Subject: Rotating sorting grapple for 3 to 6 t excavators

We supply attachments to builders of compact excavators, who sell machine and tools as one package. They want a hydraulic sorting grapple with endless rotation, for demolition waste, stone and skip loading. We expect to take 300 a year and can pay up to 7,000 euros each.

It hangs from the dipper and bucket link on two 40 mm pins, 252 mm apart, with 156 mm free between their supports. Other builders' pins will follow, and must not mean a new grapple. Four hoses arrive with M20 x 1.5 nuts (DIN 2353, 12S). The jaws get 180 to 220 bar at 20 to 30 l/min, rotation gets 150 to 200 bar at 10 to 20 l/min. There is no electrical supply.

It must carry 900 kg and open to at least 1,100 mm at the tips. At 220 bar it must squeeze with at least 9 kN there, and at 20 l/min it must close within 2.5 s. It should turn at about 20 rpm on 20 l/min, also with a full load held 400 mm off centre and the grapple tilted 20 degrees.

To work in trenches and over skip walls, the jaws may be 600 mm wide at most, and the tips may hang no more than 1,250 mm below the higher pin. The whole tool must stay under 360 kg.

Drivers are rough. Expect 25 kN from the dipper at the tips, sometimes on one jaw alone, and a head that is forced round against rubble. Stones get pressed up against the body with 20 kN. A burst hose must not drop the load. Dust, mud and rain are normal. Worn edges must be changed on site with hand tools.

You are a plate and welding shop. At this volume we will not pay for dies or casting patterns, and welding jigs have to set the accuracy.

## Design

**What the loads come to**

1. **Load cases.** The payload is 900 x 9.81 = 8.83 kN. Held 400 mm off centre and tilted 20 degrees, it asks 8.83 x 0.4 x sin 20° = 1.21 kNm of the slewing drive. The dipper's 25 kN acts up to 0.797 m below the slewing ring's balls, which gives 19.9 kNm of tilting. These cases size the drive, the ring and the body.

**Closing two jaws with one cylinder**

2. **One cylinder lies across the body, between a crank on each jaw.** Two cylinders would still need a link to keep the jaws together, and would add about 14 kg, a second holding valve and more hoses. Price and mass both favour one. It extends to close, so the full piston works. Pulling shut with a 40 rod would leave 67 % of the area and about 6.8 kN at the tips, which is too little.

3. **Bore 70, stroke 175.** At 220 bar and 95 % the cylinder gives 3,848 mm² x 22 x 0.95 = 80.4 kN. The crank lever is 66 mm open and 70 mm shut. The squeeze is least when shut: 80.4 x 70.2 / 561 = 10.1 kN. A 63 bore would give 8.2 kN and miss the target. An 80 bore would need 2.5 s to close at 20 l/min, with nothing in hand. The travel uses 166 mm of the stroke, so the blades meet before the piston bottoms.

4. **Two flat links couple the jaws.** They run from above pivot A to below pivot B, so the jaws turn in opposite senses. If one jaw takes the whole load, they pass on up to 7.0 kNm / 55 mm = 127 kN, at the 260 bar where the holding valve gives way. The two plates are weakest beside the bushes: 127,000 / (2 x 27 x 19) = 124 MPa. They share two bushes and need no weld.

**Pivots that a welding jig can hold**

5. **Pins of 40 in bronze bushes, in solid lugs of 38 plate.** In a grip at 220 bar, cylinder and tip forces add up to 95 kN at a pivot. The cylinder sits 15.5 off centre, so one bush takes about 51 kN, or 32 MPa on 40 x 40. The pin bends over 32 mm: 1.63 kNm / 6,170 mm³ = 265 MPa. When one jaw alone takes 25 kN, the links push on its crank as well as the cylinder: 97 + 119 + 25 = 241 kN at that pivot, and about 700 MPa in the pin. That is close to the 750 at which quenched and tempered 42CrMo4 yields, so the pivot pins are 34CrNiMo6, quenched and tempered to yield from 900. With the thickest shims the pin bends over 35 mm, which makes it 700 x 35 / 32 = 766 MPa. They still have to be tested. The lugs are bored before they are welded in, and a jig then holds the bores of one pin in line. Shims of 0.5 to 6.5 a side take up the widths as welded.

**Shells that let the dirt out**

6. **Slotted shells of 450 HB plate.** Sixteen slots, 28 wide, in each 6.35 skin let fines fall. The sides are 15.9 thick. Wear plate allows the thin skin, which saves mass for pivots and ring. A cross tube, 88.9 x 16 in S355, ties sides and cranks together. With a wall of 11 it would see an estimated 317 MPa when jaw A takes the dipper's 25 kN alone. The thicker wall raises the section modulus from 46.9 to 57.4 cm³, which leaves 317 x 46.9 / 57.4 = 259 MPa.

7. **The belly plate is 9.5 wear plate and slopes down on side B.** It covers the low link pin there and takes the stones pressed against the body.

8. **Flat reversible blades.** Each is 506 x 156 x 15.9 on five M16 bolts in the middle row. Turned over, it offers a second edge. Cast teeth would need a pattern.

**Turning without end, and giving way**

9. **The motor stands beside the drum and drives a toothed ball slewing ring.** Stacked on the axis, its 146 mm would bring the tips to about 1,261 mm below the pin, over the limit, and block the way for the jaw oil. A worm drive would not yield when the head is forced round. Here a crossover valve opens at 170 bar.

10. **Ratio 89 : 15, module 4, motor of 160 cm³.** Speed is 20,000 / 160 / 5.93 = 21 rpm before leakage. Steady torque is 300 x 5.93 x 0.97 = 1.73 kNm against the 1.21 needed. A roller bearing (56 kN static) under the motor takes the overhung tooth force, estimated at up to 26 kN. The pinion is case-hardened 16MnCr5.

11. **The ring sits on a bed of 25.4 plate, faced after welding.** The ring bears 39 kNm against 19.9. Its sixteen M12 screws see about 4 x 19.9 / (16 x 0.308) = 16 kN at worst, and the twelve in the inner race 4 x 19.9 / (12 x 0.216) = 31 kN, against a preload of about 60. Two beams carry the bed to the body sides. The top of the body sees an estimated 290 MPa, which is 82 % of the yield of S355. Its plate is therefore S500MC, where that is 58 %.

**Oil and hoses**

12. **A two-passage rotary union on the axis feeds the jaws.** Two fingers of the bed turn its spindle without side load. An overcentre valve is flanged straight to the cylinder, with no hose between, so a burst hose leaves the jaws shut. The two hoses below the union roll in upright planes as the cylinder travels. Slewing oil stays in the head.

**One grapple, several excavators**

13. **The bracket is a separate weldment on twelve M12 screws.** Only it and the carrier pins change for another builder. The 25 kN gives 24.2 kNm at this joint, about 21 kN in the worst screw. The carrier pins go in from the side away from the hose fittings.

**How the pieces are made**

- Flat plates in S355 and wear plate: cut by laser. The thickest S355 (lugs, bed, beams): cut by plasma.
- Body top and belly: bent, with radii that the plate bears.
- Drum, ring guard, pinion guard, skins and motor cover: cut flat, then rolled.
- Shell sides and cranks: bored as loose plates, then held on mandrels while welded.
- Head and body: seats machined after welding.
- Bosses, collars, caps, pins and pinion: turned; the pinion's teeth are then hobbed and case-hardened. Bearing surfaces of the pins are hardened and ground.
- Cross tubes: sawn from hollow section.
- Bought: slewing ring, motor, valves, union, cylinder, bearing, bushes, hoses, fittings and screws.

**Assembly and service**

1. Weld body, head, shells and bracket; machine the seats of head and body; paint; press in the bushes.
2. Bolt the toothed race to the body from below.
3. Lower the head onto two dowels that fit one way only; screw it to the inner race.
4. Fit the union with its hoses, then the motor with its pinion, then the motor's hoses.
5. Bolt on the blades; pin cylinder and links to jaw B.
6. Hang and shim both jaws, push in the pivot pins and cap them.
7. Pin rod and links to jaw A through a slot in the far side; connect the cylinder's hoses.
8. Fit side covers, bracket, motor cover and carrier pins; grease, bleed and test.

The toothed race's screws stay within reach of a spanner from below. The side covers open onto the cylinder and its hoses.

**Check against the brief**

- 900 kg: met for a load that rests in the shut shells. Without friction it presses square on each with 4.41 / sin 59.6° = 5.1 kN. Even at the tip that opens a jaw with only 5.1 x 0.486 = 2.5 kNm, against 4.6 at 180 bar. Missed for a smooth block held at the tips by friction alone: at a friction of 0.3 it slips above 2 x 0.3 x 10.1 = 6.1 kN, or about 620 kg. Teeth would not bite into hard stone, and a cylinder strong enough would close too slowly. At 180 bar the same friction holds 6.1 x 180 / 220 = 5.0 kN, or about 505 kg, so the type plate and the manual limit such blocks to half of that, 250 kg. Before release, pull tests on wet, smooth stone at 180 bar must confirm it; if they show less than 500 kg, the limit drops to half of what they show. For such blocks the 900 kg stays open: the buyer must be asked whether the limit will do, or whether he wants a larger cylinder that closes more slowly.
- Opening 1,100 mm: met, 1,250.
- Squeeze 9 kN: met, 10.1 at its least.
- Closing in 2.5 s: met by flow, 1.9 s.
- About 20 rpm: to be tested under load.
- Turning the off-centre load: met, 1.73 kNm against 1.21, which takes about 170 x 1.21 / 2.07 = 99 bar where at least 150 is supplied.
- Jaw width 600 mm: met, 509 over the cap bolts.
- Tips 1,250 mm below the higher pin: met, 1,115 at the lowest point of the swing.
- 360 kg: to be weighed. My budget was 285 kg; the pieces add up to about 335.
- Bucket pins and hose threads: met, pins of 40, 252 apart, 156 between the bosses, and M20 x 1.5 for 12S.
- No electrical supply: met, the valves work by oil pressure alone.
- Other builders' pins: met by the separate bracket.
- Burst hose: to be tested.
- Blade change: met, with a 10 mm key and a 24 mm spanner.
- 7,000 euros: not costed; bought units, plate and shop hours must be priced before release. One cylinder, bought drive units, flat cut plate and no dies serve it.
- 25 kN from the dipper: to be tested. When jaw A takes it alone, the cross tube is estimated at 259 MPa, where its steel yields from 355. The top of the body is estimated at 290 of 500, and the pivot pin at up to 766 of 900. The pin has the least in hand, and a broken pivot drops the load, so it must pass this test before release.
- 20 kN on the belly: to be tested. Its free edge should yield from about 30 kN.
- Head forced round: to be tested. The crossover valve should open before the teeth break.
- Dust, mud and rain: to be tested. The slewing ring is sealed on both sides.

Two more points are open: there is no slewing brake, so trapped oil holds the position and the head may creep. How fast it does so under the off-centre load must be measured, and the buyer asked whether he needs a brake. The inner hoses bend to a radius of 48 where 45 is the limit, so their routing must be kept, and the bend still has to be measured over the cylinder's whole travel. The model lacks a hose routing proven by that measurement.

design.py (build123d, millimetres) builds the pieces and their assembly, and ends with product, the parts list, where each made piece names the folder of its shop programs. Its other words: bodies: what moves as one, the first standing still; joins: how the copies of a body hold; joints: a tree, each at 0 in the pose drawn; stops: copies that meet at the end of a range; loops: pins that close a linkage; couples: gears, screws, belts and cables; cables: drawn only; order: each copy with the way it comes from, and how far; show: about six seconds of the product at work; stands: false if it is held, hung or bolted down; mounted: what a wall, door or bench holds; part_of: the larger machine; digs: goes into the ground; carries: the load of its use; yearly: how many are made in a year; spec: the ratings, loads, sizes and flows of such a product; drives: what moves each axis; tools: tool points with their payload. Part 1 of 3:

FILE: design.py
"""Rotating hydraulic sorting grapple for excavators of 3 to 6 t."""
from math import acos, atan2, cos, degrees, hypot, pi, radians, sin, sqrt, tan

from build123d import *
from build123d.topology import SkipClean


# Plate in the shop's inch gauges
T1, T3, T5, T6, T8, T10, T13, T16, T19, T25, T38 = 0.76, 3.04, 4.76, 6.35, 7.94, 9.53, 12.7, 15.88, 19.05, 25.4, 38.1
LEAD_IN = 0.8  # chamfer at the mouth of a bore
FIT_UP = 0.4  # play of a welded tube or boss in its cut hole
TORCH_GAP, NIB_R = 1, 6  # round a plasma-cut piece that is welded in; nibs in its hole centre it
PITCH = {6: 1, 8: 1.25, 10: 1.5, 12: 1.75, 16: 2}
CLEAR = {6: 6.6, 8: 9, 10: 11, 12: 13.5, 16: 17.5}

# Axes. Heights are measured from the jaw pivots.
PIVOT_Y = 235
HEAD_YAW = -28
JAW_POSE, JAW_OPEN, JAW_SHUT = 2.5, -3, 59.6  # degrees inward from an upright blade

# Body: drawn in its side view, x toward jaw B and y up
TOP_Z, TOP_HALF, TOP_CORNER, TOP_LEAN, TOP_LEG_Z, TOP_BEND = 162, 215, 230, 14, 80, 28  # this plate bears a radius of twice its thickness
WINDOW_HALF, WINDOW_Y, WINDOW_R = 130, 196, 10
SIDE_X, NOSE_R = 204, 38
BELLY_Z, BELLY_FOLD, BELLY_END, BELLY_SLOPE, BELLY_BEND = -61, 48, 208, 25, 36
BELLY_LAND = 2
BEAM_Y, BEAM_HIGH, BEAM_NOTCH = 104, 24, 146  # cross beams under the slewing ring
COVER_SCREWS = [(-156, -27), (156, -27), (134, 125), (-134, 125)]
COVER_MARGIN = 16
OPENING = [(-118, 8, 20), (118, 8, 20), (104, 92, 20), (-104, 92, 20)]  # service opening
PAD_X, PAD_INNER, PAD_TOP, PAD_FOOT = 212, -55, 40, -72
PAD_SPOT_D, PAD_SPOT, PAD_FLAT, PAD_FLAT_R = 62, 1.5, 50, 44  # spot face for the bush; angle and radius of the grease nipple's flat
PIN_ACCESS = 40  # slot in the far side for the crank pin of jaw A
PIVOT_D, PIN_PLAY = 40, 0.25  # a welding jig holds the bores of one pin in line to 0.2
BUSH_D, BUSH_FLANGE_D, BUSH_FLANGE, BUSH_LENGTH, BUSH_PRESS = 50, 58, 5, 40, 0.05  # ISO 4379 type F, s6 in H7
BUSH_X, BUSH_GREASE = PAD_X - PAD_SPOT, T38 / 2 - PAD_SPOT
BELLY_START = -PIVOT_Y - PAD_INNER + TORCH_GAP

# Jaw: drawn about its pivot with the blade upright, x outward and y up
SHIM_BORE, SHIM_D, SHIM_T, SHELL_PLAY = 41, 60, 3.5, 0.6  # shims of 0.5 to 6.5 a side take up the widths of jaw and body as welded
SHELL_INNER = BUSH_X + BUSH_FLANGE + SHIM_T + SHELL_PLAY
SHELL_HALF = SHELL_INNER + T16
SHELL_BACK, SHELL_NOSE_R, SHELL_HUMP_R, SHELL_KNEE_Y, SHELL_KNEE_R = 365, 42, 53, -130, 145
SHELL_HEEL, SHELL_THROAT, SHELL_TOE, SHELL_TOE_Y = (45, -50, 22), (170, -190, -101), (334, -392, 22), -438
KIT_HOLES, KIT_D = [(309, -193), (323, -288)], 13  # for bolt-on side plates
TUBE, TUBE_D, TUBE_WALL, TUBE_HALF = (84, -14), 88.9, 16, 241
SKIN_BACK, SKIN_KNEE_Y, SKIN_R, SKIN_SWEEP = 358, -132, 125, 82.5
SLOTS, SLOT_PITCH, SLOT_W = 8, 51.5, 28
LOWER_SLOT, UPPER_SLOT = (-249, -147), (25, 78)  # end centres: heights, and degrees round the knee
BOLT_Y, BOLTS, BOLT_PITCH, BOLT_SINK = -408.5, 5, 91, 34
BLADE_HALF, BLADE_HIGH, BLADE_LAND, BLADE_ANGLE = 253, 156, 4, 24
SEAT_HALF, SEAT_ABOVE, SEAT_BELOW, SEAT_LAND, SEAT_ANGLE = 246, 100, 55, 4, 32
GUARD_END, GUARD_A_Y, GUARD_B_Y, GUARD_SLOPE = 214, 23, 15, 24
GUARD_HALF, GUARD_LENGTH, TONGUE_HALF, TONGUE_LENGTH, TONGUE_R = 167, 168, 108, 220, 20
RIB_X, CRANK_X = 161, (-71, 40, 98)
CRANK, CRANK_LEAN, LOW_CRANK, EYE_R, LOW_EYE_R = 80, 31, 79.1, 38, 34
CRANK_HOLE = 41  # clears the pivot pin, and props it when it bends
CRANK_TIP = (74, -72)
CAP_D, CAP_T, CAP_PILOT, CAP_DISH_D, CAP_DISH = 68, 12, 2, 34, 2
CAP_LOCK, CAP_LOCK_D = 27, 10.5  # the head of a screw in the shell's side stands in this hole, and turns the cap with the jaw
PEG, PEG_D, PEG_LENGTH, PEG_PROUD, PEG_SEAT = (0, -13), 6, 16, 5, 12  # a dowel turns the pin with the cap
CAP_GAP = 1.5  # the caps seat on the pin, so their bolts never squeeze a jaw that is 3 over its width
PIVOT_PIN_LENGTH, PIVOT_THREAD = 2 * (SHELL_HALF + CAP_GAP + CAP_PILOT), 26

# Linkage
DRIVE_D, PIN_HEAD, PIN_TAIL, PIN_FLAT, PIN_SLOT = 35, 16, 2, 11.5, 7
KEEPER_SCREW, KEEPER_W, KEEPER_END, KEEPER_HIGH, KEEPER_LOW = 29, 40, 39, 150, 0
GREASE_CROSS, NIPPLE_THREAD = 5, 9
LINK_W, LINK_BUSH_D, LINK_BUSH_LENGTH = 34, 41, 40
RAM_BORE, RAM_TUBE, RAM_ROD, RAM_STROKE, RAM_EYE_D, RAM_EYE_W = 70, 80, 40, 175, 64, 92
RAM_BASE, RAM_PISTON, RAM_END, RAM_PAD, RAM_PIPE = 50, 40, 325, 44, 37.5
RAM_GLAND = RAM_BASE + RAM_PISTON + RAM_STROKE
VALVE_L, VALVE_W, VALVE_T, PORT_HALF = 70, 68, 36, 17
VALVE_ROLL = 45  # the holding valve hangs low on the gland, so that its hoses have room to roll
VALVE_SCREWS = [(x, y) for x in (-24, 24) for y in (-26, 26)]

# Slewing drive
MODULE, RING_TEETH, PINION_TEETH, SHIFT, BACKLASH = 4, 89, 15, 0.4, 0.3
MOTOR_X = MODULE * (RING_TEETH + PINION_TEETH) / 2
RACE_HIGH, RACE_FOOT, RACE_BORE, RACE_R, RACE_GAP, RACE_LIFT = 38, 6, 92, 130, 2.5, 10
BALLS, BALL_D, BALL_Z = 35, 22, 24  # the ring bears a tilting moment of 39 kN m; 25 kN of dipper force at the blades gives 20
OUTER_R, OUTER_ANGLES, INNER_SCREWS, INNER_R = 154, (9, 27, 63, 81), 12, 108  # outer screws in each quarter; none over the beams
RACE_RELIEF_D, OUTER_RELIEF, INNER_RELIEF = 12.5, 12, 14  # the races' threads begin this deep, so that the screws can stretch
RACE_PILOT, PILOT_LEAD_IN = 2, 0.5
DOWEL_D, DOWEL_LENGTH, DOWEL_PLAY, HEAD_DOWELS = 10, 30, 0.1, (15, 165)  # not opposite, so the head goes on in one way only
BED_R, BED_BORE, BED_FLAT, BED_SPIGOT, BED_SPIGOT_HIGH = 169, 115, 88, RACE_R + RACE_GAP - 0.05, 2
BED_SKIM, BED_SKIM_R, FINGER_W, FINGER_PLAY = 1, 88, 44, 0.5  # two fingers turn the union's spindle without pushing it aside
BED_JIG, BED_JIG_D = [(0, -64), (0, 64)], 8.5  # holes that place and clamp the bed in its jig
RACE_GREASE, SEAL_Z, SEAL_GROOVE, LOWER_SEAL_R = (117, -105), 39.5, (5, 2.5), 123
MOTOR_PILOT, MOTOR_SPIGOT, MOTOR_BOLT, MOTOR_EAR_R, MOTOR_FLANGE = 82.55, 6.35, 53.2, 13, 13  # SAE A two-bolt flange
MOTOR_HIGH, MOTOR_PAD, MOTOR_PORTS, MOTOR_SEAT_R = 146.5, 44, 91, 48
SHAFT_COLLAR_D, SHAFT_STEP, SHAFT_END = 35, 11, 52
SPLINES, SPLINE_PITCH_D, SPLINE_PLAY = 14, 29.63, 0.1  # ANSI B92.1, 1 1/4 in, 12/24 pitch, side fit; straight flanks
SHAFT_SPLINE, HUB_SPLINE, SPLINE_FLANK = (26.6, 31.2), (27.6, 31.8), 24  # minor and major diameters
BEARING_BORE, BEARING_D, BEARING_W = 50, 80, 16  # NJ 1010, 56 kN static; its outer ring floats between the inner ring's rib and the motor's spigot
BEARING_TRACK, BEARING_RIB, BEARING_ROLLERS, ROLLER_D, ROLLER_LENGTH = 57.5, 60.5, 21, 7.5, 9
PINION_FACE, PINION_LENGTH, PINION_NECK_D, PINION_RECESS_D, PINION_RECESS, PINION_LEAD_IN = 32, 51, 53, 36, 6, 0.5
END_WASHER_D, END_WASHER_T, END_WASHER_SINK = 35, 6, 18  # flush in the pinion, clear of the guard's floor
UNION_R, UNION_FLANGE_R, UNION_FLANGE, UNION_SCREW_R, UNION_FOOT, UNION_TOP = 45, 66, 8, 56, 174, 310
UNION_PORTS, UNION_PORT_ANGLE, SPINDLE_D, RISER_Y = (256, 290), 135, 50, 11
BLOCK, BLOCK_R, BLOCK_FOOT, BLOCK_PORT, BLOCK_PORT_HALF = (54, 66), 4, 123, 136, 20

# Head: x through the motor
BASE_Z, BASE_R, BASE_NOSE_R = 221, 194, 77
BASE_UNDER = BASE_Z - T16
SKIRT_Z, SKIRT_R, SKIRT_GAP, PINION_GUARD_R = 164.5, 192, 20.5, 74
FLOOR_BACK, FLOOR_R = 180, 183.5  # the pinion guard's floor passes the ring's teeth
DRUM_R, DRUM_GAP, FLANGE_Z = 175, 19, 348
FLANGE_R, FLANGE_BORE, FLANGE_BOLT_R = 210, 160, 192
FLANGE_BOLTS = [way * 24 * k for way in (1, -1) for k in (1, 2, 3, 4, 6, 7)]  # none under the cheeks' ends
NOTCH_X, NOTCH_HALF, NOTCH_FLARE = 164, 59, (192, 80)
PORT_R, TAB_R, PORT_NOTCH_R = 208, 232, 19
JAW_PORTS, SPARE_PORT, ELBOW_DROP = (-56, -34), -132, 41
SLEW_PORTS, SLEW_PORT_Z = (108, 124), 324  # on the drum's far side
BULKHEAD_HOLE, HOSE_HOLE = 20.5, 30
DRUM_NIPPLE, DRUM_NIPPLE_Z = -45.5, 294
HOOD_R, HOOD_BACK, HOOD_HIGH, LID_BACK = 57, 172, 157, 162
LOUVRES, LOUVRE_Z, LOUVRE_PITCH, LOUVRE_W, LOUVRE_ANGLE, LOUVRE_STEP = 5, 49, 15.5, 5, 18, 5.5
HOOD_NOTCH_HIGH, HOOD_NOTCH_ANGLE, HOOD_NOTCH_BACK, HOOD_LEG_FOOT = 46, 24, 16, 38
FOOT_R, FOOT_ANGLE, FOOT_SCREW_R, FOOT_SCREWS = 76, 54, 66, (-40, 0, 40)
PLATE_FROM, PLATE_SWEEP, PLATE_Z, PLATE_HIGH = -119, 40, 242, 62

# Bracket, to suit the excavator's bucket pins: 40 across, 252 apart, 156 between the bosses
BRACKET_Z = FLANGE_Z + T10 + T16
CARRIER_PINS, CARRIER_D = [(-104, 99), (146, 131)], 40
CHEEK_X, CHEEK_R, CHEEK_FOOT, CHEEK_SADDLE, CHEEK_EYE = 86, (54, 50), (-128, 162), (0, 453, -300), (27, 104, 18)
HUB_X, HUB_D, HUB_LENGTH, COLLAR_LENGTH, CROSS_X = 78, 68, 28, 52, 116  # far collars
CARRIER_ENDS, FLAG_R, FLAG_HUB_R = (-136, 107.5), 49, 38
WEB_Y, WEB_HIGH = (-118, 152), 44  # at the cheeks' ends, near the flange's screws

# Fittings: DIN 2353 12S, union nuts M20 x 1.5, studs M16 x 1.5
STUD, HEX_HIGH, NUT_REACH, HOSE_END_LENGTH, BULKHEAD_NUT, BULKHEAD_SHANK, OIL_WAY = 12, 8, 10, 47, 7, 36, 8
INNER_HOSE = 15
DISTANCE, BENT_FERRULE = 43, 26  # the distance adaptor sets the cylinder's two hoses side by side
BENT_TURNS = (10, 20, 10, 0)  # of the 90 degree hose ends, down from level: two at the rotary union, two at the holding valve
RAM_LOOPS = [  # from the rotary union to the holding valve, each in an upright plane
    [(-119, 69, 110), (-115, 93, 75), (-111, 91, 33), (-109, 64, 0), (-109, 24, -16)],
    [(-79, 101, 93), (-83, 112, 52), (-88, 98, 12), (-92, 66, -16), (-95, 25, -30)]]
OUTER_HOSE = 21
HOSE_LOOPS = [  # in the head's frame, up to the excavator's own couplers on the dipper: two for the jaws, two for slewing
    [(133, -140, 508), (145, -60, 534), (150, 31, 522), (150, 143, 494), (140, 275, 464), (132, 428, 420), (128, 550, 420),
     (126, 659, 477), (125, 714, 605), (120, 715, 770), (115, 738, 880), (110, 807, 945)],
    [(173, 15, 487), (174, 117, 490), (170, 231, 460), (164, 356, 476), (154, 473, 559), (148, 556, 673), (144, 630, 786), (144, 705, 857), (140, 780, 894)],
    [(-88, 290, 348), (-95, 355, 388), (-98, 460, 468), (-100, 546, 580), (-100, 604, 665), (-100, 700, 790), (-105, 800, 870)],
    [(-152, 275, 331), (-150, 370, 341), (-144, 466, 384), (-138, 540, 470), (-132, 586, 590), (-130, 690, 740), (-135, 810, 835)]]

UP = (Align.CENTER, Align.CENTER, Align.MIN)
DOWN = (Align.CENTER, Align.CENTER, Align.MAX)


def polar(r, angle, about=(0, 0)):
    return about[0] + r * cos(radians(angle)), about[1] + r * sin(radians(angle))


def turned(point, angle):
    return polar(hypot(*point), degrees(atan2(point[1], point[0])) + angle)


def row(count, pitch):
    return [(k - (count - 1) / 2) * pitch for k in range(count)]


HIGH_EYE, LOW_EYE = polar(CRANK, 90 + CRANK_LEAN), (0, -LOW_CRANK)


def crank_pin(jaw_angle):
    """Where jaw A's crank pin is, in the body's side view."""
    x, y = turned(HIGH_EYE, -jaw_angle)
    return -PIVOT_Y - x, y


def eye_span(jaw_angle):
    """Distance between the cylinder's eyes, with jaw B where the links put it."""
    x, y = crank_pin(jaw_angle)
    reach = hypot(x - PIVOT_Y, y)
    low = degrees(atan2(y, x - PIVOT_Y) + acos((reach ** 2 + LOW_CRANK ** 2 - LINK_LENGTH ** 2) / (2 * reach * LOW_CRANK)))
    u, v = turned(HIGH_EYE, low + 90)
    return hypot(PIVOT_Y + u - x, v - y)


PIVOT_HEIGHT = -turned((SHELL_BACK + BLADE_LAND, BOLT_Y - BLADE_HIGH / 2), -JAW_POSE)[1]  # the blades just reach the floor
TUBE_ROOM = (*turned(TUBE, -JAW_SHUT), -TUBE_D / 2 - 2.5)  # the cross tube of a shut jaw
PIN_A = crank_pin(JAW_POSE)
PIN_LOW = (PIVOT_Y + turned(LOW_EYE, -JAW_POSE)[0], turned(LOW_EYE, -JAW_POSE)[1])
LINK_LENGTH = hypot(PIN_LOW[0] - PIN_A[0], PIN_LOW[1] - PIN_A[1])
LINK_ANGLE = degrees(atan2(PIN_LOW[1] - PIN_A[1], PIN_LOW[0] - PIN_A[0]))
RAM_X, LINK_X = (CRANK_X[0] + CRANK_X[1]) / 2, (CRANK_X[1] + CRANK_X[2]) / 2
ROD_REACH = eye_span(JAW_OPEN) - RAM_BASE


# Outlines

def belt(wheels):
    """The outline drawn taut, anticlockwise, round circles (x, y, r); r < 0 is a hollow, r = 0 a corner."""
    normals = []
    for (x0, y0, r0), (x1, y1, r1) in zip(wheels, wheels[1:] + wheels[:1]):
        normals.append(degrees(atan2(y1 - y0, x1 - x0) - acos((r0 - r1) / hypot(x1 - x0, y1 - y0))))
    with BuildSketch() as sketch:
        with BuildLine():
            for k, (x, y, r) in enumerate(wheels):
                come, go, after = normals[k - 1], normals[k], wheels[(k + 1) % len(wheels)]
                if r:
                    sweep = (go - come) % 360 if r > 0 else -((come - go) % 360)
                    ThreePointArc(*(polar(r, come + sweep * f, (x, y)) for f in (0, 0.5, 1)))
                Line(polar(r, go, (x, y)), polar(after[2], go, after[:2]))
        make_face()
    return sketch.sketch


def walk(strip):
    """Point and heading after each step of a bent strip's inner face. A step is a length, or (angle, radius) to the left."""
    poses = [(strip["start"], strip["heading"])]
    for step in strip["steps"]:
        point, heading = poses[-1]
        if isinstance(step, tuple):
            poses.append((polar(step[1], heading + step[0] - 90, polar(step[1], heading + 90, point)), heading + step[0]))
        else:
            poses.append((polar(step, heading, point), heading))
    return poses


def section(strip):
    """The section of a bent strip."""
    poses = walk(strip)
    with BuildSketch() as sketch:
        with BuildLine():
            for out in (0, strip["t"]):
                for step, (a, ha), (b, hb) in zip(strip["steps"], poses, poses[1:]):
                    ends = polar(out, ha - 90, a), polar(out, hb - 90, b)
                    if isinstance(step, tuple):
                        ThreePointArc(ends[0], polar(step[1] + out, (ha + hb) / 2 - 90, polar(step[1], ha + 90, a)), ends[1])
                    else:
                        Line(*ends)
            for point, heading in (poses[0], poses[-1]):
                Line(point, polar(strip["t"], heading - 90, point))
        make_face()
    return sketch.sketch


def hoop(inner_r, start, sweep, t):
    return dict(start=polar(inner_r, start), heading=start + 90, steps=[(sweep, inner_r)], t=t)


def horseshoe(outer_r, back, t):
    """A U round the motor's axis."""
    return dict(start=(back, t - outer_r), heading=0, steps=[MOTOR_X - back, (180, outer_r - t), MOTOR_X - back], t=t)


def radial(angle, r, z=0):
    """A plane at radius r that looks outward, its x level."""
    return Plane(origin=(*polar(r, angle), z), x_dir=(*polar(1, angle + 90), 0), z_dir=(*polar(1, angle), 0))


def rolled_hole(outer_r, t, d, angle, z=0):
    """A round hole as it stands after rolling: narrower inside, wider outside."""
    mid = outer_r - t / 2
    with BuildPart() as tool:
        for r in (mid - t, mid + t):
            with BuildSketch(radial(angle, r, z)):
                Ellipse(r * tan(d / 2 / mid), d / 2)
        loft()
    return tool.part


def rolled_slot(outer_r, t, width, start, end):
    """A slot with round ends along a rolled wall, from one angle to another."""
    with BuildPart() as tool:
        with BuildSketch(Plane.XZ.rotated((0, 0, start))):
            with Locations((outer_r - t / 2, 0)):
                Rectangle(1.5 * t, width)
        revolve(axis=Axis.Z, revolution_arc=end - start)
        for angle in (start, end):
            add(rolled_hole(outer_r, t, width, angle))
    return tool.part


def in_panels(wall, planes):
    """A slotted, rolled wall with its curved faces parted at these planes, so that they stay true between the slots."""
    with SkipClean():
        for plane in planes:
            first, *others = wall.split(plane, keep=Keep.ALL)
            wall = first.fuse(*others)
    return Part([wall])


def gear(teeth, shift, thinning):
    """Involute spur teeth of 20 degrees, the first on +x."""
    pitch_r, pressure = MODULE * teeth / 2, radians(20)
    base_r, tip_r, root_r = pitch_r * cos(pressure), pitch_r + MODULE * (1 + shift), pitch_r - MODULE * (1.25 - shift)
    half = (MODULE * (pi / 2 + 2 * shift * tan(pressure)) - thinning) / (2 * pitch_r) + tan(pressure) - pressure
    low = max(base_r, root_r)
    flank = [(r, degrees(half - tan(acos(base_r / r)) + acos(base_r / r))) for r in (low + (tip_r - low) * f for f in (0, 0.15, 0.4, 0.7, 1))]
    with BuildSketch() as tooth:
        with BuildLine():
            for way in (-1, 1):
                points = [polar(r, way * a) for r, a in flank]
                Spline(points) if low > root_r else ThreePointArc(*points[::2])
                Polyline(points[0], polar(root_r - 1, way * flank[0][1]), (root_r - 2, 0))
            ThreePointArc(*(polar(tip_r, way * flank[-1][1]) for way in (-1, 0, 1)))
        make_face()
    with BuildSketch() as sketch:
        Circle(root_r)
        with PolarLocations(0, teeth):
            add(tooth.sketch)
    return sketch.sketch


def half_section(points):
    """Half the section of a round piece, as (radius, z)."""
    with BuildSketch(Plane.XZ) as sketch:
        Polygon(*points, align=None)
    return sketch.sketch


def bored_hole(d):
    CounterSinkHole(d / 2, d / 2 + LEAD_IN, counter_sink_angle=90)


def plate_bore(d, t):
    """A bore through a plate that lies on z = 0, with a lead-in at each face."""
    with BuildPart() as tool:
        revolve(half_section([(0, 0), (0, t)] + sleeve_bore(d, t, LEAD_IN)), Axis.Z)
    return tool.part


def spline(minor, major, play):
    """The section of a splined shaft, or of its hole."""
    def flank(d, side):
        half = pi * SPLINE_PITCH_D / (4 * SPLINES) + play / 2 - (d - SPLINE_PITCH_D) / 2 * tan(radians(SPLINE_FLANK))
        return d / 2, side * degrees(2 * half / d)
    tooth = [flank(minor, -1), flank(major, -1), flank(major, 1), flank(minor, 1)]
    return [polar(r, 360 / SPLINES * k + angle) for k in range(SPLINES) for r, angle in tooth]


def hexagon(flats, z0, z1):
    """A hexagon with chamfered corners."""
    r, c = flats / 2, 0.1 * flats
    with BuildPart() as part:
        with BuildSketch(Plane.XY.offset(z0)):
            RegularPolygon(r, 6, major_radius=False)
        extrude(amount=z1 - z0)
        revolve(half_section([(0, z0), (r - 0.2, z0), (r + c, z0 + 0.6 * c), (r + c, z1 - 0.6 * c), (r - 0.2, z1), (0, z1)]), Axis.Z, mode=Mode.INTERSECT)
    return part.part


# Body

TOP_UNDER = TOP_Z - T13
TOP_INNER_CORNER = TOP_CORNER - T13 * tan(radians(45 - TOP_LEAN / 2))
TOP_SET_BACK = TOP_BEND * tan(radians(45 - TOP_LEAN / 2))
TOP_LEG = (TOP_UNDER - TOP_LEG_Z) / cos(radians(TOP_LEAN))
TOP_STRIP = dict(start=polar(TOP_LEG, TOP_LEAN - 90, (TOP_INNER_CORNER, TOP_UNDER)), heading=90 + TOP_LEAN, t=T13,
                 steps=[TOP_LEG - TOP_SET_BACK, (90 - TOP_LEAN, TOP_BEND), 2 * (TOP_INNER_CORNER - TOP_SET_BACK), (90 - TOP_LEAN, TOP_BEND), TOP_LEG - TOP_SET_BACK])
BELLY_SET_BACK = BELLY_BEND * tan(radians(BELLY_SLOPE / 2))
BELLY_RAMP = (BELLY_END - BELLY_FOLD) / cos(radians(BELLY_SLOPE))
BELLY_STRIP = dict(start=polar(BELLY_RAMP, -BELLY_SLOPE, (BELLY_FOLD, BELLY_Z)), heading=180 - BELLY_SLOPE, t=T10,
                   steps=[BELLY_RAMP - BELLY_SET_BACK, (BELLY_SLOPE, BELLY_BEND), BELLY_FOLD - BELLY_START - BELLY_SET_BACK])
# The outer race's bolts go in from below: their heads show through the top plate's windows, where a spanner reaches them
RACE_SCREWS = [polar(OUTER_R, 90 * k + angle) for k in range(4) for angle in OUTER_ANGLES]
DOWEL = (OUTER_R, 0)
BED_SEAT = T25 - BED_SKIM - BED_SPIGOT_HIGH
BED_UNDER = TOP_Z + RACE_FOOT - BED_SEAT
FINGER_GAP = BLOCK[1] + 2 * FINGER_PLAY
FLAT_MIDDLE = polar(PAD_FLAT_R - 6, PAD_FLAT)
PAD_WHEELS = [(PAD_INNER + 6, PAD_FOOT + 6, 6), (-26, PAD_FOOT + 6, 6), TUBE_ROOM, (0, 0, NOSE_R), (*polar(12, PAD_FLAT - 90, FLAT_MIDDLE), 6),
              (*polar(28, PAD_FLAT + 90, FLAT_MIDDLE), 6), (PAD_INNER + 14, PAD_TOP - 12, 14)]


def bed_hole():
    with BuildSketch() as sketch:
        Circle(BED_R + TORCH_GAP)
        with PolarLocations(BED_R + FIT_UP / 4 + NIB_R, 4, start_angle=45):
            Circle(NIB_R, mode=Mode.SUBTRACT)
    return sketch.sketch


def make_body_top():
    with BuildPart() as part:
        extrude(section(TOP_STRIP), amount=TOP_HALF, both=True)
        with BuildSketch(Plane.XZ):
            with Locations((WINDOW_Y + 50, 0), (-WINDOW_Y - 50, 0)):
                RectangleRounded(100, 2 * WINDOW_HALF, WINDOW_R)
        extrude(amount=-TOP_Z, mode=Mode.SUBTRACT)
        with BuildSketch(Plane(origin=(0, TOP_UNDER, 0), x_dir=(0, 0, 1), z_dir=(0, 1, 0))):
            add(bed_hole())
        extrude(amount=T13, mode=Mode.SUBTRACT)
    return part.part


def bed_outline(gap):
    """The ring bed from above, with this gap between its fingers. It is open round the union's fittings."""
    with BuildSketch() as opening:
        Circle(BED_BORE)
        Rectangle(2 * BED_R, 2 * BED_FLAT, mode=Mode.INTERSECT)
        with Locations((0, gap / 2 + BED_FLAT / 2), (0, -gap / 2 - BED_FLAT / 2)):
            Rectangle(FINGER_W, BED_FLAT, mode=Mode.SUBTRACT)
        fillet([v for v in opening.vertices() if abs(v.Y) > BED_FLAT - 1], 10)
    with BuildSketch() as sketch:
        Circle(BED_R)
        add(opening.sketch, mode=Mode.SUBTRACT)
    return sketch.sketch


def make_ring_bed():  # let into the top plate, welded all round from both sides, then faced, with a spigot for the outer race
    top = T25 - BED_SKIM
    with BuildPart() as part:
        extrude(bed_outline(FINGER_GAP), amount=T25, dir=(0, 0, 1))
        revolve(half_section([(BED_SKIM_R, T25), (BED_SKIM_R, top), (BED_SPIGOT - PILOT_LEAD_IN, top), (BED_SPIGOT, top - PILOT_LEAD_IN), (BED_SPIGOT, BED_SEAT),
                              (BED_R, BED_SEAT), (BED_R, T25)]), Axis.Z, mode=Mode.SUBTRACT)
        for points, d in ((RACE_SCREWS, CLEAR[12]), ([DOWEL], DOWEL_D), (BED_JIG, BED_JIG_D)):
            with Locations(*[(x, y, T25) for x, y in points]):
                Hole(d / 2)
    return part.part


def make_body_side(pin_access=False):
    leg, bend_x, bend_y = TOP_STRIP["start"], TOP_INNER_CORNER - TOP_SET_BACK, TOP_UNDER - TOP_BEND
    low, end, shoulder = BELLY_Z - BELLY_LAND, BELLY_STRIP["start"], (PIVOT_Y + 4, PAD_TOP)
    with BuildPart() as part:
        with BuildSketch():
            add(belt([(-shoulder[0], shoulder[1], 0), (BELLY_START - 20, low, 0), (BELLY_FOLD - BELLY_SET_BACK, BELLY_Z - BELLY_BEND, BELLY_LAND - BELLY_BEND),
                      (end[0] + 4, end[1] - 4, 0), (end[0], PAD_FOOT + 6, 0), (*shoulder, 0), (*leg, 0), (bend_x, bend_y, TOP_BEND),
                      (-bend_x, bend_y, TOP_BEND), (-leg[0], leg[1], 0)]))
            add(belt(OPENING), mode=Mode.SUBTRACT)
            for way in (1, -1):  # notches; the pivot pads seat on their upright edges
                add(belt([(way * (PIVOT_Y + TORCH_GAP + x), y, r + TORCH_GAP) for x, y, r in PAD_WHEELS[::way]]), mode=Mode.SUBTRACT)
            with Locations(*COVER_SCREWS):
                Circle(10 / 2, mode=Mode.SUBTRACT)
            if pin_access:
                screw = polar(KEEPER_SCREW, 180 - KEEPER_HIGH + JAW_POSE, PIN_A)
                add(belt([(*PIN_A, PIN_ACCESS / 2), (*screw, 12)]), mode=Mode.SUBTRACT)
        extrude(amount=T13)
    return part.part


def make_far_body_side():
    return make_body_side(pin_access=True)


def make_belly_plate():
    with BuildPart() as part:
        extrude(section(BELLY_STRIP), amount=SIDE_X - T13, both=True)
    return part.part


def make_top_beam():
    with BuildPart() as part:
        with BuildSketch():
            Rectangle(2 * (SIDE_X - T13), BEAM_HIGH, align=(Align.CENTER, Align.MAX))
            Rectangle(2 * BEAM_NOTCH, TOP_UNDER - BED_UNDER, align=(Align.CENTER, Align.MAX), mode=Mode.SUBTRACT)
        extrude(amount=T25)
    return part.part


def make_pivot_pad():
    """A solid lug, welded into the body's side well away from its bore. Its outer face is on top."""
    with BuildPart() as part:
        extrude(belt(PAD_WHEELS), amount=T38, dir=(0, 0, 1))
        with Locations((0, 0, T38)):
            Hole(PAD_SPOT_D / 2, PAD_SPOT)
        with Locations((0, 0, T38 - PAD_SPOT)):
            bored_hole(BUSH_D)
        with Locations(radial(PAD_FLAT, 0, T38 / 2)):
            Cylinder(10 / 2, 2 * PAD_FLAT_R, align=UP, mode=Mode.SUBTRACT)
    return part.part


def make_far_pivot_pad():
    with BuildPart() as part:
        add(mirror(make_pivot_pad(), about=Plane.YZ, mode=Mode.PRIVATE))
    return part.part


def sleeve_bore(d, length, lead=1):
    """A bore with a lead-in at each end, from the top down."""
    return [(d / 2 + lead, length), (d / 2, length - lead), (d / 2, lead), (d / 2 + lead, 0)]


def make_side_cover():
    with BuildPart() as part:
        with BuildSketch():
            add(belt([(x, y, COVER_MARGIN) for x, y in COVER_SCREWS]))
            with Locations(*COVER_SCREWS):
                Circle(CLEAR[10] / 2, mode=Mode.SUBTRACT)
        extrude(amount=T5)
    return part.part


# Jaws. Sides and cranks are bored as plates, then welded on the jig's mandrels, whose sleeves set the forks' widths

SEAT_TOP = BOLT_Y + SEAT_ABOVE
SKIN_KNEE = (SKIN_BACK - SKIN_R, SKIN_KNEE_Y)
SKIN_TUBE = turned((TUBE[0] - SKIN_KNEE[0], TUBE[1] - SKIN_KNEE[1]), -SKIN_SWEEP)  # the tube, across and along the skin's top
SKIN_TOP = SKIN_TUBE[1] - sqrt((TUBE_D / 2) ** 2 - (SKIN_R - T6 - SKIN_TUBE[0]) ** 2)
SKIN_STRIP = dict(start=(SKIN_BACK - T6, SEAT_TOP), heading=90, steps=[SKIN_KNEE_Y - SEAT_TOP, (SKIN_SWEEP, SKIN_R - T6), SKIN_TOP], t=T6)


def on_skin(x):
    """The point of the skin's top face at x."""
    x0, y0 = polar(SKIN_R, SKIN_SWEEP, SKIN_KNEE)
    return x, y0 + (x0 - x) * tan(radians(90 - SKIN_SWEEP))


def under_guard(guard_y, along):
    return polar(along, 180 - GUARD_SLOPE, polar(T6, -90 - GUARD_SLOPE, (GUARD_END, guard_y)))


def make_shell_side():
    with BuildPart() as part:
        with BuildSketch():
            add(belt([(0, 0, SHELL_NOSE_R), SHELL_HEEL, SHELL_THROAT, SHELL_TOE, (SHELL_BACK - T19, SHELL_TOE_Y, 0), (SHELL_BACK - T19, SEAT_TOP, 0),
                      (SHELL_BACK, SEAT_TOP, 0), (SHELL_BACK - SHELL_KNEE_R, SHELL_KNEE_Y, SHELL_KNEE_R), (*TUBE, SHELL_HUMP_R)]))
            with Locations(TUBE):
                Circle((TUBE_D + FIT_UP) / 2, mode=Mode.SUBTRACT)
            with Locations(*KIT_HOLES):
                Circle(KIT_D / 2, mode=Mode.SUBTRACT)
            with Locations((0, CAP_LOCK)):
                Circle(6 / 2, mode=Mode.SUBTRACT)
        extrude(amount=T16)
        add(plate_bore(PIVOT_D, T16), mode=Mode.SUBTRACT)
    return part.part


def make_skin():
    with BuildPart() as part:
        extrude(section(SKIN_STRIP), amount=SHELL_INNER, both=True)
        with BuildSketch(Plane.YZ.offset(SKIN_BACK + 1)):
            with Locations(*[(sum(LOWER_SLOT) / 2, z) for z in row(SLOTS, SLOT_PITCH)]):
                SlotCenterToCenter(LOWER_SLOT[1] - LOWER_SLOT[0], SLOT_W)
        extrude(amount=-T6 - 2, mode=Mode.SUBTRACT)
        knee_slot = rolled_slot(SKIN_R, T6, SLOT_W, *UPPER_SLOT)
        with Locations(*[(*SKIN_KNEE, z) for z in row(SLOTS, SLOT_PITCH)]):
            add(knee_slot, mode=Mode.SUBTRACT)
    return in_panels(part.part, [Plane(origin=SKIN_KNEE, z_dir=polar(1, angle + 90)) for angle in UPPER_SLOT])


def make_cross_tube():
    with BuildPart() as part:
        with BuildSketch():
            Circle(TUBE_D / 2)
            Circle(TUBE_D / 2 - TUBE_WALL, mode=Mode.SUBTRACT)
        extrude(amount=TUBE_HALF, both=True)
    return part.part


# Blade and seat lie along x, with their bolts on y = 0 and the face where they meet on z = 0.
BLADE_BEVEL, SEAT_BEVEL = (T16 - BLADE_LAND) / tan(radians(BLADE_ANGLE)), (T19 - SEAT_LAND) / tan(radians(SEAT_ANGLE))
BLADE_SECTION = [(-BLADE_HIGH / 2, 0), (BLADE_HIGH / 2, 0), (BLADE_HIGH / 2, BLADE_LAND), (BLADE_HIGH / 2 - BLADE_BEVEL, T16),
                 (BLADE_BEVEL - BLADE_HIGH / 2, T16), (-BLADE_HIGH / 2, BLADE_LAND)]
SEAT_SECTION = [(-SEAT_BELOW, 0), (-SEAT_BELOW, -SEAT_LAND), (SEAT_BEVEL - SEAT_BELOW, -T19), (SEAT_ABOVE, -T19), (SEAT_ABOVE, 0)]
BOLT_XS = row(BOLTS, BOLT_PITCH)


def make_blade():
    with BuildPart() as part:
        with BuildSketch(Plane.YZ):
            Polygon(*BLADE_SECTION, align=None)
        extrude(amount=BLADE_HALF, both=True)
        with Locations(*[(x, 0, T16) for x in BOLT_XS]):
            Hole(CLEAR[16] / 2)
    return part.part


def make_blade_seat():
    with BuildPart() as part:
        with BuildSketch(Plane.YZ):
            Polygon(*SEAT_SECTION, align=None)
        extrude(amount=SEAT_HALF, both=True)
        with Locations(*[Pos(x, 0, -T19) * Rot(180, 0, 0) for x in BOLT_XS]):
            CounterSinkHole(CLEAR[16] / 2, BOLT_SINK / 2, counter_sink_angle=90)
    return part.part


def make_crank(guard_y, high=True, low=False, keeper=None):
    """A plate that saddles the cross tube and carries the guard. keeper: (eye, angle) of the lock plate's screw."""
    foot = under_guard(guard_y, 4)
    eyes = [eye for eye, wanted in ((HIGH_EYE, high), (LOW_EYE, low)) if wanted]
    wheels = [(*on_skin(TUBE[0] + 20), 0), (*on_skin(foot[0]), 0), (*foot, 0), (*under_guard(guard_y, TONGUE_LENGTH - 4), 0)]
    wheels += [(*HIGH_EYE, EYE_R)] if high else [(-8, 0, EYE_R)]
    wheels += [(*LOW_EYE, LOW_EYE_R)] if low else [(0, 0, EYE_R)]
    with BuildPart() as part:
        with BuildSketch():
            add(belt(wheels + [(*CRANK_TIP, 0), (*TUBE, 0)]))
            with Locations(TUBE):
                Circle((TUBE_D + FIT_UP) / 2, mode=Mode.SUBTRACT)
            if keeper:
                with Locations(polar(KEEPER_SCREW, keeper[1], keeper[0])):
                    Circle(8 / 2, mode=Mode.SUBTRACT)
        extrude(amount=T16)
        add(plate_bore(CRANK_HOLE, T16), mode=Mode.SUBTRACT)
        eye = plate_bore(DRIVE_D, T16)
        with Locations(*eyes):
            add(eye, mode=Mode.SUBTRACT)
    return part.part


def make_crank_a():
    return make_crank(GUARD_A_Y, keeper=(HIGH_EYE, KEEPER_HIGH))


def make_cylinder_crank():
    return make_crank(GUARD_B_Y, keeper=(HIGH_EYE, KEEPER_HIGH))


def make_middle_crank():
    return make_crank(GUARD_B_Y, low=True)


def make_link_crank():
    return make_crank(GUARD_B_Y, high=False, low=True, keeper=(LOW_EYE, KEEPER_LOW))


def make_rib(guard_y):
    foot, head = under_guard(guard_y, 4), under_guard(guard_y, GUARD_LENGTH - 4)
    with BuildPart() as part:
        with BuildSketch():
            Polygon(on_skin(TUBE[0] + 20), on_skin(foot[0]), foot, head, (head[0], on_skin(TUBE[0])[1]), align=None)
            with Locations(TUBE):
                Circle((TUBE_D + FIT_UP) / 2, mode=Mode.SUBTRACT)
        extrude(amount=T8)
    return part.part


def make_rib_a():
    return make_rib(GUARD_A_Y)


def make_rib_b():
    return make_rib(GUARD_B_Y)


def make_root_guard():
    with BuildPart() as part:
        with BuildSketch() as sketch:
            Rectangle(GUARD_LENGTH, 2 * GUARD_HALF, align=(Align.MIN, Align.CENTER))
            Rectangle(TONGUE_LENGTH, 2 * TONGUE_HALF, align=(Align.MIN, Align.CENTER))
            fillet(sketch.vertices().filter_by(lambda v: v.X > GUARD_LENGTH + 1 or abs(v.Y) > TONGUE_HALF + 1), 3)
            fillet(sketch.vertices().filter_by(lambda v: v.X < GUARD_LENGTH + 1 and abs(v.Y) < TONGUE_HALF + 1), TONGUE_R)
        extrude(amount=T6)
    return part.part


def make_pivot_pin():
    r, length = (PIVOT_D - PIN_PLAY) / 2, PIVOT_PIN_LENGTH
    with BuildPart() as part:
        Cylinder(r, length, align=UP)
        chamfer(part.edges().filter_by(GeomType.CIRCLE), 1)
        with Locations(Pos(0, 0, length), Rot(0, 180, 0)):
            add(tapped_hole(12, PIVOT_THREAD), mode=Mode.SUBTRACT)
            with Locations(PEG):
                add(drilled_hole(PEG_D, PEG_SEAT), mode=Mode.SUBTRACT)
    return part.part


def drilled_hole(d, depth):
    """A blind hole going down from z = 0, with its drill's point."""
    with BuildPart() as tool:
        revolve(half_section([(0, 0), (0, -depth - d / 2 * tan(radians(31))), (d / 2, -depth), (d / 2, 0)]), Axis.Z)
    return tool.part


def tapped_hole(d, depth, pitch=None, drilled=None):
    """A blind thread going down from z = 0, with the rest of its drilled hole."""
    pitch = pitch or PITCH[d]
    core, drilled = round(d - pitch - 0.01, 1) / 2, drilled or depth + 3 * pitch
    with BuildPart() as tool:
        revolve(half_section([(0, 0), (0, -drilled - core * tan(radians(20))), (core, -drilled), (core, -depth), (d / 2, -depth), (d / 2, 0)]), Axis.Z)
    return tool.part


CAP_OUTSIDE = [(CAP_D / 2 - 0.5, 0), (CAP_D / 2, 0.5), (CAP_D / 2, CAP_T - 1), (CAP_D / 2 - 1, CAP_T)]
CAP_INSIDE = [(CAP_DISH_D / 2 + CAP_DISH, CAP_T), (CAP_DISH_D / 2, CAP_T - CAP_DISH), (CLEAR[12] / 2, CAP_T - CAP_DISH), (CLEAR[12] / 2, CAP_PILOT),
              (PIVOT_D / 2 + 0.1, CAP_PILOT), (PIVOT_D / 2 + 0.1, 0.5), (PIVOT_D / 2 + 0.6, 0)]


def make_pivot_cap():
    with BuildPart() as part:
        revolve(half_section(CAP_OUTSIDE + CAP_INSIDE), Axis.Z)
        with Locations((0, CAP_LOCK, CAP_T)):
            Hole(CAP_LOCK_D / 2)
        with Locations(Pos(*PEG, CAP_PILOT) * Rot(180, 0, 0)):
            add(drilled_hole(PEG_D + 0.2, PEG_PROUD + 0.3), mode=Mode.SUBTRACT)
    return part.part


# Linkage. A drive pin's grease ways are (end, depth): 0 is the end with the lock plate.
def fork(first, last):
    return PIN_HEAD + CRANK_X[last] - CRANK_X[first] + T16 + PIN_TAIL


RAM_GREASE, LINK_GREASE = PIN_HEAD + T16 / 2 + RAM_X - CRANK_X[0], T16 / 2 + CRANK_X[2] - LINK_X
DRIVE_PINS = {"crank": (fork(0, 2), [(0, RAM_GREASE), (1, PIN_TAIL + LINK_GREASE)]),
              "cylinder": (fork(0, 1), [(0, RAM_GREASE)]),
              "link": (fork(1, 2), [(0, PIN_HEAD + LINK_GREASE)])}


def make_drive_pin(length, ways):
    with BuildPart() as part:
        Cylinder((DRIVE_D - PIN_PLAY) / 2, length, align=UP)
        chamfer(part.edges().filter_by(GeomType.CIRCLE), 1)
        with Locations((PIN_FLAT, 0, PIN_HEAD)):
            Box(DRIVE_D, DRIVE_D, PIN_SLOT, align=(Align.MIN, Align.CENTER, Align.MAX), mode=Mode.SUBTRACT)
        for end, depth in ways:
            with Locations(Pos(0, 0, length) if end else Rot(180, 0, 0)):
                add(tapped_hole(10, NIPPLE_THREAD, 1, depth + GREASE_CROSS), mode=Mode.SUBTRACT)
            with Locations(radial(0, 0, length - depth if end else depth)):
                Cylinder(GREASE_CROSS / 2, DRIVE_D, align=UP, mode=Mode.SUBTRACT)
    return part.part


def make_crank_pin():
    return make_drive_pin(*DRIVE_PINS["crank"])


def make_cylinder_pin():
    return make_drive_pin(*DRIVE_PINS["cylinder"])


def make_link_pin():
    return make_drive_pin(*DRIVE_PINS["link"])


def make_lock_plate():
    with BuildPart() as part:
        with BuildSketch():
            add(belt([(PIN_FLAT + 2.1, 2 - KEEPER_W / 2, 2), (KEEPER_SCREW, 0, KEEPER_END - KEEPER_SCREW + 1), (PIN_FLAT + 2.1, KEEPER_W / 2 - 2, 2)]))
            with Locations((KEEPER_SCREW, 0)):
                Circle(CLEAR[8] / 2, mode=Mode.SUBTRACT)
        extrude(amount=T6)
    return part.part


def make_link():
    """Two of these lie side by side, held together by the bushes that are pressed through both."""
    ends, eye = [(0, 0), (LINK_LENGTH, 0)], plate_bore(LINK_BUSH_D, T19)
    with BuildPart() as part:
        with BuildSketch() as sketch:
            Rectangle(LINK_LENGTH, LINK_W, align=(Align.MIN, Align.CENTER))
            with Locations(*ends):
                Circle(LOW_EYE_R)
            fillet([v for v in sketch.vertices() if abs(abs(v.Y) - LINK_W / 2) < 0.01], 50)
        extrude(amount=T19)
        with Locations(*ends):
            add(eye, mode=Mode.SUBTRACT)
    return part.part


# Head

INNER_SCREW_POINTS = [polar(INNER_R, 360 / INNER_SCREWS * k) for k in range(INNER_SCREWS)]
HEAD_DOWEL_POINTS = [polar(INNER_R, a) for a in HEAD_DOWELS]
UNION_SCREWS = [polar(UNION_SCREW_R, 90 * k) for k in range(4)]
MOTOR_SCREWS = [(MOTOR_X, -MOTOR_BOLT), (MOTOR_X, MOTOR_BOLT)]
HOOD_SCREWS = [polar(FOOT_SCREW_R, a, (MOTOR_X, 0)) for a in FOOT_SCREWS]
FLANGE_HOLES = [polar(FLANGE_BOLT_R, a) for a in FLANGE_BOLTS]
UNION_SEAT_D, RACE_SEAT_D, RACE_LAND_D = 2 * UNION_R + 0.2, 2 * RACE_R + 0.2, 2 * RACE_BORE - 4
SKIRT_STRIP = hoop(SKIRT_R - T5, SKIRT_GAP, 360 - 2 * SKIRT_GAP, T5)
PINION_GUARD_STRIP = horseshoe(PINION_GUARD_R, sqrt(SKIRT_R ** 2 - (PINION_GUARD_R - T5) ** 2), T5)
DRUM_STRIP = hoop(DRUM_R - T8, DRUM_GAP, 360 - 2 * DRUM_GAP, T8)
HOOD_STRIP = horseshoe(HOOD_R, HOOD_BACK, T3)
PLATE_STRIP = hoop(DRUM_R, PLATE_FROM, PLATE_SWEEP, T1)
ELBOW_Z = FLANGE_Z + T10 - BULKHEAD_SHANK + NUT_REACH - ELBOW_DROP
DRUM_HOLES = [(a, ELBOW_Z - BASE_Z, HOSE_HOLE) for a in JAW_PORTS] + [(a, SLEW_PORT_Z - BASE_Z, BULKHEAD_HOLE) for a in SLEW_PORTS]
LOUVRE_ROWS = [(LOUVRE_Z + k * LOUVRE_PITCH, LOUVRE_ANGLE + k * LOUVRE_STEP) for k in range(LOUVRES)]


def make_head_base():
    with BuildPart() as part:
        with BuildSketch():
            Circle(BASE_R)
            with Locations((MOTOR_X / 2, 0)):
                SlotCenterToCenter(MOTOR_X, 2 * BASE_NOSE_R)
        extrude(amount=T16)
        revolve(half_section([(RACE_LAND_D / 2, 0), (RACE_SEAT_D / 2 + PILOT_LEAD_IN, 0), (RACE_SEAT_D / 2, PILOT_LEAD_IN), (RACE_SEAT_D / 2, RACE_PILOT),
                              (RACE_LAND_D / 2, RACE_PILOT)]), Axis.Z, mode=Mode.SUBTRACT)
        for x, d in ((0, UNION_SEAT_D), (MOTOR_X, BEARING_D)):
            with Locations((x, 0, T16)):
                bored_hole(d)
        for points, d in ((INNER_SCREW_POINTS, CLEAR[12]), (HEAD_DOWEL_POINTS, DOWEL_D + DOWEL_PLAY), (UNION_SCREWS, 8), (MOTOR_SCREWS, 12), (HOOD_SCREWS, 6),
                          ([polar(*RACE_GREASE)], 10)):
            with Locations(*[(x, y, T16) for x, y in points]):
                Hole(d / 2)
    return part.part


def oval_flange(r):
    """The outline of an SAE A two-bolt flange."""
    return belt([(0, -MOTOR_BOLT, MOTOR_EAR_R), (0, 0, r), (0, MOTOR_BOLT, MOTOR_EAR_R), (0, 0, r)])


def make_motor_seat():  # cut from the next thicker plate, and faced square to its bore after welding
    with BuildPart() as part:
        extrude(oval_flange(MOTOR_SEAT_R), amount=T8, dir=(0, 0, 1))
        with Locations((0, 0, T8)):
            bored_hole(MOTOR_PILOT)
        with Locations((0, -MOTOR_BOLT, T8), (0, MOTOR_BOLT, T8)):
            Hole(CLEAR[12] / 2)
    return part.part


def make_ring_guard():
    with BuildPart() as part:
        extrude(section(SKIRT_STRIP), amount=BASE_UNDER - SKIRT_Z, dir=(0, 0, 1))
        with Locations(radial(180, SKIRT_R, (BASE_UNDER - SKIRT_Z) / 2)):
            Cylinder(10 / 2, 4 * T5, mode=Mode.SUBTRACT)  # gear grease point
    return part.part


def make_pinion_guard():
    with BuildPart() as part:
        extrude(section(PINION_GUARD_STRIP), amount=BASE_UNDER - SKIRT_Z, dir=(0, 0, 1))
    return part.part


def make_guard_floor():  # shuts the gear case where it overhangs the body
    r = PINION_GUARD_R - T5
    with BuildPart() as part:
        with BuildSketch():
            with Locations((MOTOR_X, 0)):
                Circle(r)
                Rectangle(r, 2 * r, align=(Align.MAX, Align.CENTER))
            Rectangle(2 * FLOOR_BACK, 2 * FLOOR_R, mode=Mode.SUBTRACT)
            Circle(FLOOR_R, mode=Mode.SUBTRACT)
        extrude(amount=T3)
    return part.part


def make_drum():
    with BuildPart() as part:
        extrude(section(DRUM_STRIP), amount=FLANGE_Z - BASE_Z, dir=(0, 0, 1))
        for angle, z, d in DRUM_HOLES:
            add(rolled_hole(DRUM_R, T8, d, angle, z), mode=Mode.SUBTRACT)
        with Locations(radial(DRUM_NIPPLE, DRUM_R, DRUM_NIPPLE_Z - BASE_Z)):
            Cylinder(10 / 2, 4 * T8, mode=Mode.SUBTRACT)
    return part.part


def motor_notch(start):
    """Room for the motor and its cover, flared to let a driver down to the motor's screws."""
    half = [(start, NOTCH_HALF), (NOTCH_FLARE[0], NOTCH_HALF), (NOTCH_FLARE[0] + 3, NOTCH_FLARE[1]), (TAB_R, NOTCH_FLARE[1])]
    return belt([(x, -y, 0) for x, y in half] + [(x, y, 0) for x, y in half[::-1]])


def make_head_flange():
    with BuildPart() as part:
        with BuildSketch():
            Circle(FLANGE_R)
            for first, last in (JAW_PORTS, (SPARE_PORT - 7, SPARE_PORT + 7)):
                add(belt([(*polar(FLANGE_BORE, (first + last) / 2), 0), (*polar(PORT_R, first), TAB_R - PORT_R), (*polar(PORT_R, last), TAB_R - PORT_R)]))
            Circle(FLANGE_BORE, mode=Mode.SUBTRACT)
            add(motor_notch(0), mode=Mode.SUBTRACT)
            with Locations(*FLANGE_HOLES):
                Circle(CLEAR[12] / 2, mode=Mode.SUBTRACT)
            with Locations(*[polar(PORT_R, a) for a in (*JAW_PORTS, SPARE_PORT)]):
                Circle(BULKHEAD_HOLE / 2, mode=Mode.SUBTRACT)
        extrude(amount=T10)
    return part.part

def make_motor_cover():
    with BuildPart() as part:
        extrude(section(HOOD_STRIP), amount=HOOD_HIGH, dir=(0, 0, 1))
        for z, half in LOUVRE_ROWS:
            louvre = rolled_slot(HOOD_R, T3, LOUVRE_W, -half, half)
            with Locations((MOTOR_X, 0, z)):
                add(louvre, mode=Mode.SUBTRACT)
        with BuildSketch(Plane.XZ):  # notches for the ears of the motor's flange
            Polygon((HOOD_BACK, 0), (MOTOR_X, 0), (MOTOR_X, HOOD_NOTCH_HIGH), (MOTOR_X - HOOD_NOTCH_BACK / 2, HOOD_NOTCH_HIGH),
                    (MOTOR_X - HOOD_NOTCH_BACK, HOOD_LEG_FOOT), (HOOD_BACK, HOOD_LEG_FOOT), align=None)
        extrude(amount=HOOD_R, both=True, mode=Mode.SUBTRACT)
        with BuildSketch():
            for way in (1, -1):
                add(belt([(MOTOR_X, 0, 0), *[(*polar(2 * HOOD_R, way * a, (MOTOR_X, 0)), 0) for a in (90 - HOOD_NOTCH_ANGLE, 90)[::way]]]))
        extrude(amount=HOOD_NOTCH_HIGH, mode=Mode.SUBTRACT)
    return in_panels(part.part, [Plane.XY.offset(z) for z, _ in LOUVRE_ROWS])


def make_cover_lid():
    with BuildPart() as part:
        with BuildSketch():
            add(belt([(LID_BACK + 3, 3 - HOOD_R, 3), (MOTOR_X, 0, HOOD_R), (LID_BACK + 3, HOOD_R - 3, 3)]))
        extrude(amount=T3)
    return part.part


def make_cover_foot():
    with BuildPart() as part:
        with BuildSketch():
            add(section(hoop(HOOD_R, -FOOT_ANGLE, 2 * FOOT_ANGLE, FOOT_R - HOOD_R)))
            with Locations(*[polar(FOOT_SCREW_R, a) for a in FOOT_SCREWS]):
                Circle(CLEAR[6] / 2, mode=Mode.SUBTRACT)
        extrude(amount=T3, dir=(0, 0, 1))
    return part.part


def make_type_plate():
    with BuildPart() as part:
        extrude(section(PLATE_STRIP), amount=PLATE_HIGH, dir=(0, 0, 1))
    return part.part


PINION_TIP_D = MODULE * (PINION_TEETH + 2 + 2 * SHIFT)
MOTOR_Z, PINION_Z = BASE_Z + T8, BASE_Z - PINION_LENGTH
PINION_SEAT, PINION_SEAT_D = PINION_LENGTH - BEARING_W, BEARING_BORE + 0.015  # m5
PINION_SHOULDER = MOTOR_Z - SHAFT_STEP - PINION_Z  # the end screw draws this face against the shaft's collar
BROACH = spline(HUB_SPLINE[0] - 0.2, HUB_SPLINE[1], 0)


def make_pinion():
    with BuildPart() as part:
        extrude(gear(PINION_TEETH, SHIFT, BACKLASH / 2), amount=PINION_FACE, dir=(0, 0, 1))
        revolve(half_section([(0, PINION_FACE), (PINION_NECK_D / 2, PINION_FACE), (PINION_NECK_D / 2, PINION_SEAT), (PINION_SEAT_D / 2, PINION_SEAT),
                              (PINION_SEAT_D / 2, PINION_LENGTH - 1), (PINION_SEAT_D / 2 - 1, PINION_LENGTH), (0, PINION_LENGTH)]), Axis.Z)
        with Locations(Rot(180, 0, 0)):
            CounterBoreHole(HUB_SPLINE[0] / 2, PINION_RECESS_D / 2, PINION_RECESS)
        with Locations((0, 0, PINION_SHOULDER)):
            Cylinder(PINION_RECESS_D / 2, PINION_LENGTH, align=UP, mode=Mode.SUBTRACT)
            Cone(HUB_SPLINE[0] / 2, HUB_SPLINE[0] / 2 + PINION_LEAD_IN, PINION_LEAD_IN, align=DOWN, mode=Mode.SUBTRACT)
        with BuildSketch():
            Polygon(*BROACH, align=None)
        extrude(amount=PINION_LENGTH, mode=Mode.SUBTRACT)
    return part.part


def make_end_washer():
    with BuildPart() as part:
        Cylinder(END_WASHER_D / 2, END_WASHER_T, align=UP)
        chamfer(part.edges().filter_by(GeomType.CIRCLE), 0.5)
        with Locations((0, 0, END_WASHER_T)):
            CounterSinkHole(CLEAR[8] / 2, END_WASHER_SINK / 2, counter_sink_angle=90)
    return part.part


# Bracket. Its bosses are turned to size and welded on dummy pins.

def make_bracket_base():
    with BuildPart() as part:
        with BuildSketch():
            Circle(FLANGE_R)
            add(motor_notch(NOTCH_X), mode=Mode.SUBTRACT)
            with Locations(*FLANGE_HOLES):
                Circle(CLEAR[12] / 2, mode=Mode.SUBTRACT)
            with Locations(*[polar(PORT_R, a) for a in (*JAW_PORTS, SPARE_PORT)]):
                Circle(PORT_NOTCH_R - 2, mode=Mode.SUBTRACT)
        extrude(amount=T16)
    return part.part


def make_cheek():
    with BuildPart() as part:
        with BuildSketch():
            add(belt([(CHEEK_FOOT[0], 0, 0), (CHEEK_FOOT[1], 0, 0), (*CARRIER_PINS[1], CHEEK_R[1]), CHEEK_SADDLE, (*CARRIER_PINS[0], CHEEK_R[0])]))
            with Locations(*CARRIER_PINS):
                Circle((HUB_D + FIT_UP) / 2, mode=Mode.SUBTRACT)
            with Locations(CHEEK_EYE[:2]):
                Circle(CHEEK_EYE[2] / 2, mode=Mode.SUBTRACT)
        extrude(amount=T16)
    return part.part


def make_bracket_web():
    with BuildPart() as part:
        with BuildSketch():
            Rectangle(2 * CHEEK_X, WEB_HIGH, align=(Align.CENTER, Align.MIN))
        extrude(amount=T8)
    return part.part


def hub_outside(length):
    return [(HUB_D / 2 - 1, 0), (HUB_D / 2, 1), (HUB_D / 2, length - 1), (HUB_D / 2 - 1, length)]


def make_bracket_boss():
    with BuildPart() as part:
        revolve(half_section(hub_outside(HUB_LENGTH) + sleeve_bore(CARRIER_D, HUB_LENGTH)), Axis.Z)
    return part.part


def make_bracket_collar():
    with BuildPart() as part:
        revolve(half_section(hub_outside(COLLAR_LENGTH) + sleeve_bore(CARRIER_D, COLLAR_LENGTH)), Axis.Z)
        with Locations(radial(0, 0, CROSS_X - HUB_X)):
            Cylinder(CLEAR[10] / 2, 2 * HUB_D, mode=Mode.SUBTRACT)
    return part.part


CARRIER_LENGTH, CARRIER_CROSS = CARRIER_ENDS[1] - CARRIER_ENDS[0], -CROSS_X - CARRIER_ENDS[0]


def make_carrier_pin():
    """It goes in and out on the far side, clear of the hose fittings; its head is screwed on afterwards."""
    with BuildPart() as part:
        Cylinder((CARRIER_D - PIN_PLAY) / 2, CARRIER_LENGTH, align=UP)
        chamfer(part.edges().filter_by(GeomType.CIRCLE), 2)
        with Locations(radial(0, 0, CARRIER_CROSS)):
            Cylinder(CLEAR[10] / 2, 2 * CARRIER_D, mode=Mode.SUBTRACT)
        with Locations((0, 0, CARRIER_LENGTH)):
            add(tapped_hole(12, PIVOT_THREAD), mode=Mode.SUBTRACT)
    return part.part


def make_pin_head():
    with BuildPart() as part:
        with BuildSketch():
            Circle(FLAG_HUB_R)
            Circle(CLEAR[12] / 2, mode=Mode.SUBTRACT)
        extrude(amount=T8)
    return part.part


def make_pin_flag():
    with BuildPart() as part:
        with BuildSketch():
            add(belt([(6 - FLAG_R, -2, 6), (FLAG_R - 6, -2, 6), (0, 0, FLAG_HUB_R + 4)]))
            Circle(FLAG_HUB_R - 2)
            Circle(CLEAR[12] / 2, mode=Mode.SUBTRACT)
        extrude(amount=T8)
    return part.part
